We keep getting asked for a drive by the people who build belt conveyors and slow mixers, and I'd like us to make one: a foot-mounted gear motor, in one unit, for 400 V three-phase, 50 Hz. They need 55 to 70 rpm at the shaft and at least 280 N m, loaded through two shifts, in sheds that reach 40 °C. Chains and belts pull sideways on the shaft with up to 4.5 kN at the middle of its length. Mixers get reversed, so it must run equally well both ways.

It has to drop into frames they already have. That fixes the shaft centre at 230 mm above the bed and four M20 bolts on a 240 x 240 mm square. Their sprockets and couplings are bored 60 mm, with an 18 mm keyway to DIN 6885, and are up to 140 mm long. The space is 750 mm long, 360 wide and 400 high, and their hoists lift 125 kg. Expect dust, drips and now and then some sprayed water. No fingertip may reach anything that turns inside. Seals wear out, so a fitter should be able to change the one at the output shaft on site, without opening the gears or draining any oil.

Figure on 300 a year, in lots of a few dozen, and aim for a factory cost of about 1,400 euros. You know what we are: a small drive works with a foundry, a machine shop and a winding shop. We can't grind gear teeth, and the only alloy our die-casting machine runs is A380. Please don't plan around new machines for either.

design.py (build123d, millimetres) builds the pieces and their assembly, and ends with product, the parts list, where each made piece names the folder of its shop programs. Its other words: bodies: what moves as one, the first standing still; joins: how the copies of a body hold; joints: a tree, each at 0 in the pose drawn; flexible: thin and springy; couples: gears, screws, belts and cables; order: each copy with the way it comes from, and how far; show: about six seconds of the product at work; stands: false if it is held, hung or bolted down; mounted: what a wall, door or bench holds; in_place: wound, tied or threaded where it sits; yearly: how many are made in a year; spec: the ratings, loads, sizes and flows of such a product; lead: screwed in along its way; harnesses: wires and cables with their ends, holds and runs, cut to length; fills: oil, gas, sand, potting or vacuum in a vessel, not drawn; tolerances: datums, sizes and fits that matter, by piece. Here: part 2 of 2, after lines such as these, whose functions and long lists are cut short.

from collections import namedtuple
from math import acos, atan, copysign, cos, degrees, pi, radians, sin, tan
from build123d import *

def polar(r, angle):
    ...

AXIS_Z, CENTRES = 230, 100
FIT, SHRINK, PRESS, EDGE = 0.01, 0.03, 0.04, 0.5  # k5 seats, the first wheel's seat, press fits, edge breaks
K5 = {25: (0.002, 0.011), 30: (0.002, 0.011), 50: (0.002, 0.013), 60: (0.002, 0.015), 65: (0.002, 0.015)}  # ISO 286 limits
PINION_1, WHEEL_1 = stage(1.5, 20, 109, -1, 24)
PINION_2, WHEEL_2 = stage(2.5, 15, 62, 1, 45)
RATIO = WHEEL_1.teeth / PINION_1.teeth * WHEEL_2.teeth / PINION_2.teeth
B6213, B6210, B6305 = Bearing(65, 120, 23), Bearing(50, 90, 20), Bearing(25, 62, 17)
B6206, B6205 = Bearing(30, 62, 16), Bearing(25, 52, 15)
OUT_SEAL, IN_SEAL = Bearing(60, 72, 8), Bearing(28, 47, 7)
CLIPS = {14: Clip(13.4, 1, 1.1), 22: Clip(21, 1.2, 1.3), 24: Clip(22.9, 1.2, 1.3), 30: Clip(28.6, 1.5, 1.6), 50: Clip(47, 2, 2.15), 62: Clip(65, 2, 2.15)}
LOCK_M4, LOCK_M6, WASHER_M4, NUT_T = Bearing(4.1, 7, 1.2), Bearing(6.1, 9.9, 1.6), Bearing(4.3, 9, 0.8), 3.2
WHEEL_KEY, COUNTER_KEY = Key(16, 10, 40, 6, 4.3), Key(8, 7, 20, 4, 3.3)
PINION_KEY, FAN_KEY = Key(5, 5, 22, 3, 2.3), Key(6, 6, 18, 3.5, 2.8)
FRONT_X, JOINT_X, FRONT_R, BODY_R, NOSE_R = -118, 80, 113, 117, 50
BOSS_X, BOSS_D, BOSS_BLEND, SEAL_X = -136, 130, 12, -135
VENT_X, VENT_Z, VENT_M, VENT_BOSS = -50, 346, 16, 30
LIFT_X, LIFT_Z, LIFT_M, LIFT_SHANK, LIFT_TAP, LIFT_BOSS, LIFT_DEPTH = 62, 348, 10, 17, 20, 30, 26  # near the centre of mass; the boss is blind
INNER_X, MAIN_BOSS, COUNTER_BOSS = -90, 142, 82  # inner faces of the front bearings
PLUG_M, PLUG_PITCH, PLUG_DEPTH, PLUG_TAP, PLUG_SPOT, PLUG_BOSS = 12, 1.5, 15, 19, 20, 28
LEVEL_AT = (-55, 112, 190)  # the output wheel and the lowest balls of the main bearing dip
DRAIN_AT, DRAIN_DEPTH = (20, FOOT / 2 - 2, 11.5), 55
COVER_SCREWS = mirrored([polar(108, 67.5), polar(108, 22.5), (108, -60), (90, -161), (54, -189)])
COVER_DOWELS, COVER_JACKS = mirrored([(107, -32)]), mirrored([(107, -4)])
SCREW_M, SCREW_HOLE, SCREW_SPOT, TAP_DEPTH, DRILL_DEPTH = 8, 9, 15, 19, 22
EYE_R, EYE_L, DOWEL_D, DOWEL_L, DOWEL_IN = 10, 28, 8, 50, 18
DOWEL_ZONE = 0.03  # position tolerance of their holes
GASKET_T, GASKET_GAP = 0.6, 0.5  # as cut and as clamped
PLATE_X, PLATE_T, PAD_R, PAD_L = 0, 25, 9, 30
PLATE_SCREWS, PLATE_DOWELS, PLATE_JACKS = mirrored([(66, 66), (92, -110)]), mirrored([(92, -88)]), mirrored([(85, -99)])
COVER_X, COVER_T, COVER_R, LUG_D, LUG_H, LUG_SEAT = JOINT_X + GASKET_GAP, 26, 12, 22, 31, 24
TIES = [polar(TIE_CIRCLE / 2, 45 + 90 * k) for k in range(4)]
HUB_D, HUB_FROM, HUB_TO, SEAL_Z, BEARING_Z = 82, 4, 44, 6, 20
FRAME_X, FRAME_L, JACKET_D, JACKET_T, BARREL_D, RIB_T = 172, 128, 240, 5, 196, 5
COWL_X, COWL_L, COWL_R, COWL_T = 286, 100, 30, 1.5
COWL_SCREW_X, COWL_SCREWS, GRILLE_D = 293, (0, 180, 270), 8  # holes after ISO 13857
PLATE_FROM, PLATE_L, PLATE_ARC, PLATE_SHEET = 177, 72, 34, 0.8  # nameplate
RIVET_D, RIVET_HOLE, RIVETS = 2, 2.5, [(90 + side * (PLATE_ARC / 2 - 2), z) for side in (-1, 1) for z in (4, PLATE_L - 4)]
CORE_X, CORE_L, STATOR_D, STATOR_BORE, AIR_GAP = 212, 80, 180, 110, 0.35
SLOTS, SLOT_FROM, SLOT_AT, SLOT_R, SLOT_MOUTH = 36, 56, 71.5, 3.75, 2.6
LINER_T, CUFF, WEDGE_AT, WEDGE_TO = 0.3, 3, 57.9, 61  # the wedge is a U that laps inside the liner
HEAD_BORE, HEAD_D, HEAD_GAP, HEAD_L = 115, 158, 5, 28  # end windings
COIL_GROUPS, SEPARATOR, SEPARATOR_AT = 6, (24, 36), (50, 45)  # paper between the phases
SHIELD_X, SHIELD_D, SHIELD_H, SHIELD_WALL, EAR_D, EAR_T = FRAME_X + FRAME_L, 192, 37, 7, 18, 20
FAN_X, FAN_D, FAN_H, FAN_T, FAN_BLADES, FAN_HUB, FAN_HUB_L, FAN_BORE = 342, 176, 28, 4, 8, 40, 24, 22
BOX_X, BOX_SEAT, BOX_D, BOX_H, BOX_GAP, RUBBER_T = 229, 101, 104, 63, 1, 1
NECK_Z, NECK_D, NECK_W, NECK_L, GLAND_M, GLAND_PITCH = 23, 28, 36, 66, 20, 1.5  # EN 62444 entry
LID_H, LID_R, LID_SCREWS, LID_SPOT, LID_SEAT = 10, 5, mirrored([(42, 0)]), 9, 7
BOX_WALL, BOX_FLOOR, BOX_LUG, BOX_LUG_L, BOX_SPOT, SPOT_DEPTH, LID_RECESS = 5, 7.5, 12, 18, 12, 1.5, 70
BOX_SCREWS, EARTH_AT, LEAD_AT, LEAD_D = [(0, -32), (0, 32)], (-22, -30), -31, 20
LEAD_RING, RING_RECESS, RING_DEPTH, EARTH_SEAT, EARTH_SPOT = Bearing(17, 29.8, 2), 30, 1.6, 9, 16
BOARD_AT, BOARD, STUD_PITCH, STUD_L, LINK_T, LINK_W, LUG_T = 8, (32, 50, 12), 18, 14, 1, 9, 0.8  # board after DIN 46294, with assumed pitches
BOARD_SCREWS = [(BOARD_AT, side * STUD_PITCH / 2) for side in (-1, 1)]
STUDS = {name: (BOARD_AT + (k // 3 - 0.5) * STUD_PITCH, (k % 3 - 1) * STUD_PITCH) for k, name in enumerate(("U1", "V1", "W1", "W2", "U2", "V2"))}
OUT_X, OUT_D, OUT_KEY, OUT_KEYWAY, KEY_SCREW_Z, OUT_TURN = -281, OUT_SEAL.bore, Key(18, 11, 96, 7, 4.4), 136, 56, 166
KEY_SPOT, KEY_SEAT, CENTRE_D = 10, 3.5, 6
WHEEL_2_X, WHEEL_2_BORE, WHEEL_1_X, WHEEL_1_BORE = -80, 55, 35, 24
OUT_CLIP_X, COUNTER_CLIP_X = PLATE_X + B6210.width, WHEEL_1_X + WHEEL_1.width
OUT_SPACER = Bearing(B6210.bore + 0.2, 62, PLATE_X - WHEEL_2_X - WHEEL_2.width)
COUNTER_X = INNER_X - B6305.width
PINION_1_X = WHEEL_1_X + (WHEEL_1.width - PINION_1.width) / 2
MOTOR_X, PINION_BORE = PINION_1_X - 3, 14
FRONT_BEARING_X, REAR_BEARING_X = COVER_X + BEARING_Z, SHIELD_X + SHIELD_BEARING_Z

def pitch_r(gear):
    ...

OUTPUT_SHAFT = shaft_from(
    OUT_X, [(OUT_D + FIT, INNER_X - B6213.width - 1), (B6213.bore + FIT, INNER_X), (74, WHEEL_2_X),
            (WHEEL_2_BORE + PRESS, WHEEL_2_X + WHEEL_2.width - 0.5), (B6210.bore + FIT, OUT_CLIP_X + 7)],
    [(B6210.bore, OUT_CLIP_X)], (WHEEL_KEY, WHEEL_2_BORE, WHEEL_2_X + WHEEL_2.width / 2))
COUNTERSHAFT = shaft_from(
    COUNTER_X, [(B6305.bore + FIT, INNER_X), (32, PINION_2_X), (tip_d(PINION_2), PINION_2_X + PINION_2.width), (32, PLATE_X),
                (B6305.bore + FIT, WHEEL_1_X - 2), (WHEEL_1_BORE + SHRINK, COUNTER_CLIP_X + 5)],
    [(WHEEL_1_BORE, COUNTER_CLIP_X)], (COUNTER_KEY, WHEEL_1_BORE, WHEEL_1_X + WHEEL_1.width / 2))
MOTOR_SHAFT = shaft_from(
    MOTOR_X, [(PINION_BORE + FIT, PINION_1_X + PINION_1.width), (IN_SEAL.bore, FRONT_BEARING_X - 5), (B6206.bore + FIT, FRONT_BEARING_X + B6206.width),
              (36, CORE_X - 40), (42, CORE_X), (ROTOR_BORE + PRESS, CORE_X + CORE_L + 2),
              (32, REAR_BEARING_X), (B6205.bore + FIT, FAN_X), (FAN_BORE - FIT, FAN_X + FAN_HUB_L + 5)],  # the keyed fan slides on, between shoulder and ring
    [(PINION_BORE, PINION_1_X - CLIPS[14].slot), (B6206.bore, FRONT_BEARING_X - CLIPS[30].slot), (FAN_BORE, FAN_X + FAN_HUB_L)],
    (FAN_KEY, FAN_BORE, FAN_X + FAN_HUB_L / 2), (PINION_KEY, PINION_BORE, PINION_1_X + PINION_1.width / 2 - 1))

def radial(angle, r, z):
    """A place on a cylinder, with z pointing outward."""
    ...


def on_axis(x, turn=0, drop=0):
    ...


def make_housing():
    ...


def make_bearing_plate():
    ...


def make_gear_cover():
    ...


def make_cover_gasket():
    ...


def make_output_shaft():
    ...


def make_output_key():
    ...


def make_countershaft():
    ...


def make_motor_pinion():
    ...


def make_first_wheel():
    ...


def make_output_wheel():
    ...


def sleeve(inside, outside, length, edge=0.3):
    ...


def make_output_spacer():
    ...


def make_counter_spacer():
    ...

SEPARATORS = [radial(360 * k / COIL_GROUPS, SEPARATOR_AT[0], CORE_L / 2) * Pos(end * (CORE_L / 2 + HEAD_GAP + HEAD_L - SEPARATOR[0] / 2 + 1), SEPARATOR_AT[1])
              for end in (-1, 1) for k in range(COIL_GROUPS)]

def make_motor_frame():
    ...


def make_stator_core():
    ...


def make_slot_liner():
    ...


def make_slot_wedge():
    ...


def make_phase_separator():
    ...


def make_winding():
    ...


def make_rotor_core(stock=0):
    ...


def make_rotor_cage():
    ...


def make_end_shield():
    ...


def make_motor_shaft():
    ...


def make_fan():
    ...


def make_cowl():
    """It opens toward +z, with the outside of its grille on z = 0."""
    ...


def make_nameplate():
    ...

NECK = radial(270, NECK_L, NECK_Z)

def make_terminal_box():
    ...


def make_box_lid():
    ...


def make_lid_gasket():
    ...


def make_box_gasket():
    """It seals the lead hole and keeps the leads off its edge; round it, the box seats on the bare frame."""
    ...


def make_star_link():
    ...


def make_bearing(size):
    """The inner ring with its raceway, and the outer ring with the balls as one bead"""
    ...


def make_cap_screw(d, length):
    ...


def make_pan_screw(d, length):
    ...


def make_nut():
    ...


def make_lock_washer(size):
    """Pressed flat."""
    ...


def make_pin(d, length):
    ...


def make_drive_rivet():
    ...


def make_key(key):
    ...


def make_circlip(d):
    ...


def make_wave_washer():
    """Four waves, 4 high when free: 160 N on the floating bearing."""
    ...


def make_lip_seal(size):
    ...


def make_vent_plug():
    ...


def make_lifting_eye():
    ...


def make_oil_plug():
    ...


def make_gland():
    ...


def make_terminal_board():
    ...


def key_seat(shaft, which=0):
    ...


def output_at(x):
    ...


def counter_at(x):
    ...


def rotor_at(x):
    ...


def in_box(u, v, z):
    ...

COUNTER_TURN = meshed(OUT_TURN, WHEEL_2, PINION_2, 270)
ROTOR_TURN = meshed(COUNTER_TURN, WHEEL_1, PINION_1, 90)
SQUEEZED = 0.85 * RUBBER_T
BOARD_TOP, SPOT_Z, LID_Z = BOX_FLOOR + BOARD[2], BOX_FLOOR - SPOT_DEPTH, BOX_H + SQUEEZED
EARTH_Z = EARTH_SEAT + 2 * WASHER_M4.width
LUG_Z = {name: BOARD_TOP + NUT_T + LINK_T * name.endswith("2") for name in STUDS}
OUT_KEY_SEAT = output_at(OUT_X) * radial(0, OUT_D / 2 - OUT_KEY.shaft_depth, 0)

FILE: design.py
if __name__ == "__main__":
    b6213, b6210, b6305, b6206, b6205 = map(make_bearing, (B6213, B6210, B6305, B6206, B6205))
    dowel, liner, wedge, nut, rivet, plug = make_pin(DOWEL_D + FIT, DOWEL_L), make_slot_liner(), make_slot_wedge(), make_nut(), make_drive_rivet(), make_oil_plug()
    m8, tie, m6, m4 = make_cap_screw(SCREW_M, 40), make_cap_screw(SCREW_M, 160), make_cap_screw(6, 16), make_cap_screw(4, 12)
    short_pan, long_pan = make_pan_screw(4, 10), make_pan_screw(4, 16)
    lock4, lock6, washer = make_lock_washer(LOCK_M4), make_lock_washer(LOCK_M6), sleeve(*WASHER_M4, 0)
    assembly = Compound(children=[
        Location() * make_housing(),  # Housing-1
        on_axis(PLATE_X) * make_bearing_plate(),  # Bearing plate-1
        *[on_axis(PLATE_X + PLATE_T) * Pos(at) * m8 for at in PLATE_SCREWS],  # Plate screw
        *[on_axis(PLATE_X - DOWEL_IN) * Pos(at) * dowel for at in PLATE_DOWELS],  # Plate dowel
        on_axis(JOINT_X + (GASKET_GAP - GASKET_T) / 2) * make_cover_gasket(),  # Cover gasket-1
        on_axis(COVER_X) * make_gear_cover(),  # Gear cover-1
        *[on_axis(COVER_X + LUG_SEAT) * Pos(at) * m8 for at in COVER_SCREWS],  # Cover screw
        *[on_axis(JOINT_X - DOWEL_IN) * Pos(at) * dowel for at in COVER_DOWELS],  # Cover dowel
        Pos(VENT_X, 0, VENT_Z) * make_vent_plug(),  # Vent plug-1
        Pos(LIFT_X, 0, LIFT_Z) * make_lifting_eye(),  # Lifting eye-1
        *[Pos(at) * Rot(-90, 0, 0) * plug for at in (LEVEL_AT, DRAIN_AT)],  # Oil plug
        output_at(OUT_X) * make_output_shaft(),  # Output shaft-1
        OUT_KEY_SEAT * make_output_key(),  # Output key-1
        OUT_KEY_SEAT * Pos(KEY_SCREW_Z, 0, KEY_SEAT) * make_cap_screw(5, 10),  # Key screw-1
        on_axis(SEAL_X) * make_lip_seal(OUT_SEAL),  # Output seal-1
        output_at(INNER_X - B6213.width) * b6213[0],  # Bearing 6213 inner-1
        on_axis(INNER_X - B6213.width) * b6213[1],  # Bearing 6213 outer-1
        output_at(OUT_X) * key_seat(OUTPUT_SHAFT) * make_key(WHEEL_KEY),  # Wheel key-1
        output_at(WHEEL_2_X) * make_output_wheel(),  # Output wheel-1
        output_at(PLATE_X - OUT_SPACER.width) * make_output_spacer(),  # Output spacer-1
        output_at(PLATE_X) * b6210[0],  # Bearing 6210 inner-1
        on_axis(PLATE_X) * b6210[1],  # Bearing 6210 outer-1
        output_at(OUT_CLIP_X) * make_circlip(50),  # Circlip 50-1
        counter_at(COUNTER_X) * make_countershaft(),  # Countershaft-1
        *[counter_at(x) * b6305[0] for x in (COUNTER_X, PLATE_X)],  # Bearing 6305 inner
        *[counter_at(x) * b6305[1] for x in (COUNTER_X, PLATE_X)],  # Bearing 6305 outer
        counter_at(PLATE_X + B6305.width) * make_counter_spacer(),  # Counter spacer-1
        counter_at(COUNTER_X) * key_seat(COUNTERSHAFT) * make_key(COUNTER_KEY),  # Counter key-1
        counter_at(WHEEL_1_X) * make_first_wheel(),  # First wheel-1
        counter_at(COUNTER_CLIP_X) * make_circlip(24),  # Circlip 24-1
        rotor_at(PINION_1_X) * make_motor_pinion(),  # Motor pinion-1
        rotor_at(MOTOR_X) * key_seat(MOTOR_SHAFT, 1) * make_key(PINION_KEY),  # Pinion key-1
        rotor_at(PINION_1_X - CLIPS[14].thick) * make_circlip(14),  # Circlip 14-1
        rotor_at(MOTOR_X) * make_motor_shaft(),  # Motor shaft-1
        on_axis(COVER_X + SEAL_Z + IN_SEAL.width) * Rot(180, 0, 0) * make_lip_seal(IN_SEAL),  # Input seal-1
        rotor_at(FRONT_BEARING_X - CLIPS[30].thick) * make_circlip(30),  # Circlip 30-1
        rotor_at(FRONT_BEARING_X) * b6206[0],  # Bearing 6206 inner-1
        on_axis(FRONT_BEARING_X) * b6206[1],  # Bearing 6206 outer-1
        on_axis(FRONT_BEARING_X + B6206.width) * make_circlip(62),  # Circlip 62-1
        rotor_at(CORE_X) * make_rotor_core(),  # Rotor core-1
        rotor_at(CORE_X) * make_rotor_cage(),  # Rotor cage-1
        rotor_at(REAR_BEARING_X) * b6205[0],  # Bearing 6205 inner-1
        on_axis(REAR_BEARING_X) * b6205[1],  # Bearing 6205 outer-1
        on_axis(REAR_BEARING_X + B6205.width) * make_wave_washer(),  # Wave washer-1
        on_axis(FRAME_X) * make_motor_frame(),  # Motor frame-1
        on_axis(CORE_X) * make_stator_core(),  # Stator core-1
        *[on_axis(CORE_X - CUFF, 360 * k / SLOTS) * liner for k in range(SLOTS)],  # Slot liner
        *[on_axis(CORE_X - CUFF, 360 * k / SLOTS) * wedge for k in range(SLOTS)],  # Slot wedge
        on_axis(CORE_X) * make_winding(),  # Winding-1
        *[on_axis(CORE_X) * place * make_phase_separator() for place in SEPARATORS],  # Phase separator
        on_axis(SHIELD_X) * make_end_shield(),  # End shield-1
        *[on_axis(SHIELD_X + EAR_T) * Pos(at) * tie for at in TIES],  # Tie bolt
        rotor_at(MOTOR_X) * key_seat(MOTOR_SHAFT) * make_key(FAN_KEY),  # Fan key-1
        rotor_at(FAN_X) * make_fan(),  # Fan-1
        rotor_at(FAN_X + FAN_HUB_L) * make_circlip(22),  # Circlip 22-1
        on_axis(COWL_X + COWL_L) * Rot(180, 0, 0) * make_cowl(),  # Cowl-1
        *[on_axis(0) * radial(a, JACKET_D / 2, COWL_SCREW_X) * lock4 for a in COWL_SCREWS],  # Cowl lock washer
        *[on_axis(0) * radial(a, JACKET_D / 2 + LOCK_M4.width, COWL_SCREW_X) * short_pan for a in COWL_SCREWS],  # Cowl screw
        on_axis(PLATE_FROM) * make_nameplate(),  # Nameplate-1
        *[on_axis(PLATE_FROM) * radial(a, JACKET_D / 2 + PLATE_SHEET, z) * rivet for a, z in RIVETS],  # Drive rivet
        in_box(LEAD_AT, 0, (RING_DEPTH - LEAD_RING.width) / 2) * make_box_gasket(),  # Box gasket-1
        in_box(0, 0, 0) * make_terminal_box(),  # Terminal box-1
        *[in_box(*at, SPOT_Z) * lock6 for at in BOX_SCREWS],  # Box lock washer
        *[in_box(*at, SPOT_Z + LOCK_M6.width) * m6 for at in BOX_SCREWS],  # Box screw
        in_box(0, 0, BOX_FLOOR) * make_terminal_board(),  # Terminal board-1
        *[in_box(*at, BOX_FLOOR + BOARD[2] / 2) * m4 for at in BOARD_SCREWS],  # Board screw
        *[in_box(*at, BOARD_TOP) * nut for at in STUDS.values()],  # Base nut
        in_box(*STUDS["U2"], BOARD_TOP + NUT_T) * make_star_link(),  # Star link-1
        *[in_box(*at, LUG_Z[name] + LUG_T) * lock4 for name, at in STUDS.items()],  # Terminal lock washer
        *[in_box(*at, LUG_Z[name] + LUG_T + LOCK_M4.width) * nut for name, at in STUDS.items()],  # Terminal nut
        *[in_box(*EARTH_AT, EARTH_SEAT + k * WASHER_M4.width) * washer for k in range(2)],  # Earth washer
        in_box(*EARTH_AT, EARTH_Z) * lock4,  # Earth lock washer-1
        in_box(*EARTH_AT, EARTH_Z + LOCK_M4.width) * make_pan_screw(4, 20),  # Earth screw-1
        in_box(0, 0, 0) * NECK * make_gland(),  # Cable gland-1
        in_box(0, 0, LID_Z - (RUBBER_T + SQUEEZED) / 2) * make_lid_gasket(),  # Lid gasket-1
        in_box(0, 0, LID_Z) * make_box_lid(),  # Box lid-1
        *[in_box(*at, LID_Z + LID_SEAT) * long_pan for at in LID_SCREWS],  # Lid screw
    ])


# ---------------------------------------------------------------- product
PAINT = "#74767e paint"
REAR, FRONT, SIDE = [1, 0, 0], [-1, 0, 0], [0, -1, 0]


def made(material, finish, *names):
    return {name: {"folder": name.lower().replace(" ", "_"), "material": material, "finish": finish} for name in names}


def thread(d, pitch, start, end):
    return {"male": True, "d": d, "pitch": pitch, "from": start, "to": end}


def copies(name, count):
    return [f"{name}-{k + 1}" for k in range(count)]


def rings(number, copy=1):
    return [f"Bearing {number} {ring}-{copy}" for ring in ("inner", "outer")]


def put(what, way, travel):
    return {"put": [what] if isinstance(what, str) else what, "from": way, "travel": travel}


def outward(turn):
    return [0, *polar(1, turn)]


def dowel_holes(places):
    return {"features": [{"at": at, "size": "H7", "position": DOWEL_ZONE} for at in places]}


def k5_seats(shaft):
    """The limits of its bearing seats and drive end, counted from the size as drawn."""
    return {"features": [{"at": [-d / 2, 0, (start + end) / 2], "size": [round(limit - FIT, 3) for limit in K5[round(d)]]}
                         for (_, start), (d, end) in zip([(0, 0), *shaft.steps], shaft.steps) if round(d) in K5]}


def lead(name, colour, across, along, length):
    """A lead of the winding, through the frame to a ring lug on its stud."""
    u, v = STUDS[name]
    aim = {"U1": 165, "V1": 180, "W1": 195, "W2": 145, "U2": 145, "V2": 145}[name]
    return {"name": f"Lead {name}", "after": "Star link-1",
            "ends": {"coil": {"on": "Winding-1", "by": "lead", "at": in_box(LEAD_AT + along, across, HEAD_D / 2 - BOX_SEAT).position, "out": SIDE},
                     "stud": {"on": "Terminal board-1", "by": "ring M4", "at": in_box(u, v, LUG_Z[name]).position,
                              "out": [cos(radians(aim)), 0, sin(radians(aim))], "row": SIDE}},
            "runs": [["coil", length, "stud"]],
            "wires": [[name, "coil.1", "stud.1", f"0.75 mm2 silicone {colour}", 4.8]]}


LINERS, WEDGES, PAPERS = copies("Slot liner", SLOTS), copies("Slot wedge", SLOTS), copies("Phase separator", len(SEPARATORS))
product = {
    "name": "Foot-mounted helical gear motor",
    "yearly": 300,
    "pieces": {
        **made("cast iron", PAINT, "Housing", "Gear cover", "Motor frame", "End shield"),
        **made("cast iron", "cast iron", "Bearing plate"),
        **made("aluminium A356", PAINT, "Terminal box", "Box lid"),
        **made("aluminium A356", "aluminium", "Fan"),
        **made("steel C45", "steel", "Output shaft", "Output key", "Output spacer", "Counter spacer"),
        **made("alloy steel 42CrMo4", "steel", "Motor shaft"),  # quenched and tempered bar, for the pinion's slender seat
        # Hobbed from tempered bar and nitrided: with no quench, the flanks stay true without grinding.
        **made("nitriding steel 31CrMoV9", "steel", "Motor pinion", "First wheel", "Countershaft", "Output wheel"),
        **made("electrical steel M400-50A", "steel", "Stator core", "Rotor core"),
        **made("aluminium A380", "aluminium", "Rotor cage"),
        **made("copper winding", "copper", "Winding"),
        **made("aramid paper", "card", "Slot liner", "Slot wedge", "Phase separator"),  # for thermal class F
        **made("vulcanised fibre", "card", "Cover gasket"),
        **made("rubber NBR", "black rubber", "Box gasket", "Lid gasket"),
        **made("steel DC01", PAINT, "Cowl"),
        **made("aluminium 5052-H32", "aluminium", "Nameplate"),
        **made("brass C260", "brass", "Star link"),
        **{f"Bearing {n} {ring}": {"bought": f"BEARING {n}"} for n in (6213, 6210, 6305) for ring in ("inner", "outer")},
        **{f"Bearing {n} {ring}": {"bought": f"ball bearing {n} 2RS C3, sealed and greased for life", "material": "bearing steel 100Cr6", "finish": "steel"}
           for n in (6206, 6205) for ring in ("inner", "outer")},
        **{f"Circlip {d}": {"bought": f"circlip DIN {471 if clip.groove < d else 472} {d} x {clip.thick}", "material": "spring steel",
                            "finish": "blackened steel", "flexible": True} for d, clip in CLIPS.items()},
        **{name: {"bought": f"parallel key DIN 6885 A {key.width} x {key.height} x {key.length}", "material": "steel C45", "finish": "steel"}
           for name, key in (("Wheel key", WHEEL_KEY), ("Counter key", COUNTER_KEY), ("Pinion key", PINION_KEY), ("Fan key", FAN_KEY))},
        **{name: {"bought": "radial shaft seal DIN 3760 AS {} x {} x {} NBR".format(*size), "material": "rubber NBR", "finish": "black rubber"}
           for name, size in (("Output seal", OUT_SEAL), ("Input seal", IN_SEAL))},
        "Plate screw": {"bought": "ISO4762 M8x40"},
        "Cover screw": {"bought": "ISO4762 M8x40", "finish": PAINT},
        "Tie bolt": {"bought": "ISO4762 M8x160"},
        "Key screw": {"bought": "ISO4762 M5x10"},
        "Box screw": {"bought": "ISO4762 M6x16"},
        "Board screw": {"bought": "ISO4762 M4x12"},
        "Cowl screw": {"bought": "ISO7045 M4x10"},
        "Lid screw": {"bought": "ISO7045 M4x16"},
        "Earth screw": {"bought": "ISO7045 M4x20", "finish": "zinc steel"},
        "Earth washer": {"bought": "ISO7089 M4", "finish": "zinc steel"},
        **{f"{place} lock washer": {"bought": f"spring lock washer DIN 7980 M{d}", "material": "spring steel", "finish": "zinc steel"}
           for place, d in (("Cowl", 4), ("Box", 6), ("Terminal", 4), ("Earth", 4))},
        "Base nut": {"bought": "ISO4032 M4", "finish": "brass"},
        "Terminal nut": {"bought": "ISO4032 M4", "finish": "brass"},
        "Plate dowel": {"bought": "ISO2338 8x50"},
        "Cover dowel": {"bought": "ISO2338 8x50"},
        "Drive rivet": {"bought": "round head grooved pin ISO 8746 2 x 5", "material": "stainless steel 304", "finish": "steel"},
        "Wave washer": {"bought": "split wave spring washer 42 x 51 x 0.6 for ball bearings, 4 free", "material": "spring steel", "finish": "blackened steel", "flexible": True},
        "Vent plug": {"bought": "breather plug M16x1.5 with sealing ring", "material": "mild steel S235", "finish": PAINT,
                      "threads": [thread(VENT_M, PLUG_PITCH, [0, 0, 0], [0, 0, -10])]},
        "Lifting eye": {"bought": "lifting eye bolt DIN 580 M10", "material": "mild steel S235", "finish": "zinc steel",
                        "threads": [thread(LIFT_M, 1.5, [0, 0, 0], [0, 0, -LIFT_SHANK])]},
        "Oil plug": {"bought": "screw plug DIN 908 M12x1.5 with sealing ring", "material": "mild steel S235", "finish": "zinc steel",
                     "threads": [thread(PLUG_M, PLUG_PITCH, [0, 0, 0], [0, 0, -12])]},
        "Cable gland": {"bought": "cable gland M20x1.5 for 8 to 12 mm", "material": "brass C360", "finish": PAINT,
                        "threads": [thread(GLAND_M, GLAND_PITCH, [0, 0, 0], [0, 0, -10])]},
        "Terminal board": {"bought": "motor terminal board DIN 46294, six M4 brass studs, 500 V 16 A", "material": "bakelite", "finish": "brown plastic", "grams": 45,
                           "threads": [thread(4, 0.7, [*at, BOARD[2]], [*at, BOARD[2] + STUD_L]) for at in STUDS.values()]},
    },
    "bodies": {
        "frame": ["Housing-1"],
        "rotor": ["Motor shaft-1", "Motor pinion-1", "Pinion key-1", "Circlip 14-1", "Rotor core-1", "Rotor cage-1", "Bearing 6206 inner-1", "Bearing 6205 inner-1",
                  "Circlip 30-1", "Fan key-1", "Fan-1", "Circlip 22-1"],
        "counter": ["Countershaft-1", *copies("Bearing 6305 inner", 2), "Counter spacer-1", "Counter key-1", "First wheel-1", "Circlip 24-1"],
        "output": ["Output shaft-1", "Output key-1", "Key screw-1", "Bearing 6213 inner-1", "Wheel key-1", "Output wheel-1", "Output spacer-1",
                   "Bearing 6210 inner-1", "Circlip 50-1"],
    },
    "joins": [
        *[[part, seat, "press"] for seat, parts in {
            "Housing-1": ["Output seal-1", *copies("Plate dowel", 2), *copies("Cover dowel", 2)],
            "Gear cover-1": ["Input seal-1"],
            "Motor frame-1": ["Stator core-1", *copies("Drive rivet", 4)],
            "Output shaft-1": ["Bearing 6213 inner-1", "Bearing 6210 inner-1", "Output wheel-1"],
            "Countershaft-1": [*copies("Bearing 6305 inner", 2), "First wheel-1"],
            "Motor shaft-1": ["Motor pinion-1", "Rotor core-1", "Bearing 6206 inner-1", "Bearing 6205 inner-1"],
        }.items() for part in parts],
        ["Rotor cage-1", "Rotor core-1", "overmould"],
        *[[screw, seat, "glue"] for seat, screws in {  # thread-locker, which a key undoes
            "Housing-1": copies("Plate screw", 4), "Output shaft-1": ["Key screw-1"], "Terminal box-1": copies("Board screw", 2),
        }.items() for screw in screws],
        *[[part, "Stator core-1", "glue"] for part in LINERS],  # the glue here and below is the impregnating varnish
        *[[part, "Winding-1", "glue"] for part in LINERS + WEDGES + PAPERS],
    ],
    "joints": [
        {"name": "motor", "type": "hinge", "on": "frame", "moves": "rotor", "at": [FRONT_BEARING_X, 0, AXIS_Z], "axis": REAR},
        {"name": "counter", "type": "hinge", "on": "frame", "moves": "counter", "at": [PLATE_X, 0, AXIS_Z - CENTRES], "axis": REAR},
        {"name": "output", "type": "hinge", "on": "frame", "moves": "output", "at": [INNER_X, 0, AXIS_Z], "axis": REAR},
    ],
    "couples": [
        {"follows": "counter", "drive": "motor", "ratio": -PINION_1.teeth / WHEEL_1.teeth, "between": ["First wheel-1", "Motor pinion-1"]},
        {"follows": "output", "drive": "counter", "ratio": -PINION_2.teeth / WHEEL_2.teeth, "between": ["Output wheel-1", "Countershaft-1"]},
    ],
    # The leads are joined to the coils before varnishing, and only laid to their studs at this step
    # The installer brings the supply and earth through the gland, from a motor protection switch set to 4.8 A.
    "harnesses": [lead("U1", "black", -5, -4, 60), lead("V1", "blue", -1, -5, 60), lead("W1", "brown", 4, -5, 60),
                  lead("W2", "brown", -3, 0, 80), lead("U2", "black", 1, 0, 80), lead("V2", "blue", 5, -1, 85)],
    "order": [
        {"put": ["Housing-1"]},
        put(copies("Plate dowel", 2), REAR, 110),
        put(copies("Cover dowel", 2), REAR, 30),
        {"group": "counter", "steps": [{"put": ["Countershaft-1"]}, put(rings(6305), FRONT, 30)]},
        put("@counter", REAR, 230),
        {"group": "output", "steps": [
            {"put": ["Output shaft-1"]}, put(rings(6213), FRONT, 200), put("Wheel key-1", outward(OUT_TURN), 20), put("Output wheel-1", REAR, 120),
            put("Output spacer-1", REAR, 70), put(rings(6210), REAR, 40), put("Circlip 50-1", REAR, 20)]},
        {**put("@output", REAR, 400), "lead": 2 * pi * pitch_r(WHEEL_2) / tan(radians(WHEEL_2.helix)), "at": [0, 0, AXIS_Z]},
        put(rings(6305, 2), REAR, 120),  # warmed to 100 C
        put("Bearing plate-1", REAR, 120),
        put(copies("Plate screw", 4), REAR, 130),
        put("Counter spacer-1", REAR, 100),
        {"put": ["Counter key-1"], "path": [[0, *polar(10, COUNTER_TURN)], [60, 0, 0]]},
        put("First wheel-1", REAR, 80),  # its press join is a shrink fit, made at 250 C
        put("Circlip 24-1", REAR, 30),
        put("Cover gasket-1", REAR, 40),
        {"group": "stator", "steps": [
            {"put": ["Stator core-1"]}, put(LINERS, REAR, 100),
            put(WEDGES, REAR, 100), {"put": ["Winding-1"], "in_place": "wound"},  # wedges and coils are drawn in with one stroke
            put(PAPERS[:COIL_GROUPS], FRONT, 30), put(PAPERS[COIL_GROUPS:], REAR, 30),
            put("Motor frame-1", FRONT, 150)]},  # warmed to 150 C
        # The cage does not slide in: it is die-cast in the core's slots
        {"group": "rotor", "steps": [
            {"put": ["Rotor core-1"]}, put("Rotor cage-1", REAR, 100), put("Motor shaft-1", FRONT, 180)]},
        {"group": "motor", "steps": [
            {"put": ["Gear cover-1"]}, put(rings(6206), REAR, 90), put("Circlip 62-1", REAR, 70), put("@rotor", REAR, 160),
            put("Circlip 30-1", FRONT, 80), put("Input seal-1", FRONT, 80),
            put("Pinion key-1", outward(ROTOR_TURN), 20), put("Motor pinion-1", FRONT, 40), put("Circlip 14-1", FRONT, 20),
            put(rings(6205), REAR, 70), put("@stator", REAR, 220), put("Wave washer-1", REAR, 60), put("End shield-1", REAR, 90), put(copies("Tie bolt", 4), REAR, 180),
            put("Fan key-1", outward(ROTOR_TURN), 20), put("Fan-1", REAR, 40), put("Circlip 22-1", REAR, 20), put("Cowl-1", REAR, 110),
            *[put(f"Cowl {part}-{k + 1}", outward(a), 20) for k, a in enumerate(COWL_SCREWS) for part in ("lock washer", "screw")]]},
        put("@motor", REAR, 120),  # the dowels lead before the teeth meet, and the rotor turns into mesh
        *[{"put": [f"Cover screw-{k + 1}" for k, (u, _) in enumerate(COVER_SCREWS) if u * side > 0], "path": [[50, 0, 0], [0, 130 * side, 0]]} for side in (1, -1)],
        put("Box gasket-1", SIDE, 40),
        put("Terminal box-1", SIDE, 40),
        put(copies("Box lock washer", 2), SIDE, 80),
        put(copies("Box screw", 2), SIDE, 80),
        *[put(part, SIDE, 80) for part in (*copies("Earth washer", 2), "Earth lock washer-1", "Earth screw-1")],
        put("Terminal board-1", SIDE, 80),
        put(copies("Board screw", 2), SIDE, 80),
        put(copies("Base nut", 6), SIDE, 60),
        put("Star link-1", SIDE, 60),
        put(copies("Terminal lock washer", 6), SIDE, 60),
        put(copies("Terminal nut", 6), SIDE, 60),
        put("Cable gland-1", [0, 0, -1], 20),
        put("Lid gasket-1", SIDE, 20),
        put("Box lid-1", SIDE, 20),
        put(copies("Lid screw", 2), SIDE, 30),
        put(copies("Oil plug", 2), [0, 1, 0], 30),
        put("Vent plug-1", [0, 0, 1], 30),
        put("Lifting eye-1", [0, 0, 1], 30),
        put("Nameplate-1", [0, 0, 1], 20),
        *[put(f"Drive rivet-{k + 1}", outward(a), 20) for k, (a, _) in enumerate(RIVETS)],
        put("Output seal-1", FRONT, 170),  # greased between its lips, over a sleeve that covers the keyway
        put("Output key-1", outward(OUT_TURN), 20),
        put("Key screw-1", outward(OUT_TURN), 30),
    ],
    "tolerances": {
        "Housing": dowel_holes([x - DOWEL_IN / 2, u, AXIS_Z + v] for x, places in ((PLATE_X, PLATE_DOWELS), (JOINT_X, COVER_DOWELS)) for u, v in places),
        "Bearing plate": dowel_holes([*at, PLATE_T / 2] for at in PLATE_DOWELS),
        "Gear cover": dowel_holes([*at, COVER_T / 2] for at in COVER_DOWELS),
        "Output shaft": k5_seats(OUTPUT_SHAFT), "Countershaft": k5_seats(COUNTERSHAFT), "Motor shaft": k5_seats(MOTOR_SHAFT),
    },
    "show": [{"move": {"motor": 180 * RATIO}, "seconds": 6, "steady": True}],
    "fills": [{"in": "Housing-1", "of": "mineral oil", "litres": 5.7}],
    "stands": False,
    "mounted": ["Housing-1"],
    "spec": {
        "volts": 400, "watts": 2200, "ip": 33, "size": [667, 319, 393], "grams": 102000,  # watts at the motor shaft
        "mates": [["Output shaft-1", "keyed shaft 60"]],
        "work": [{"drive": "motor", "by": "motor", "out": "output", "travel": 360 / RATIO, "newtons": 315000, "rated": 14800}],
        "loads": [{"joint": "output", "newton_metres": 315},
                  {"on": "Output shaft-1", "newtons": 5000, "way": [0, 0, -1], "at": [(OUT_X + BOSS_X) / 2, 0, AXIS_Z]}],
    },
}
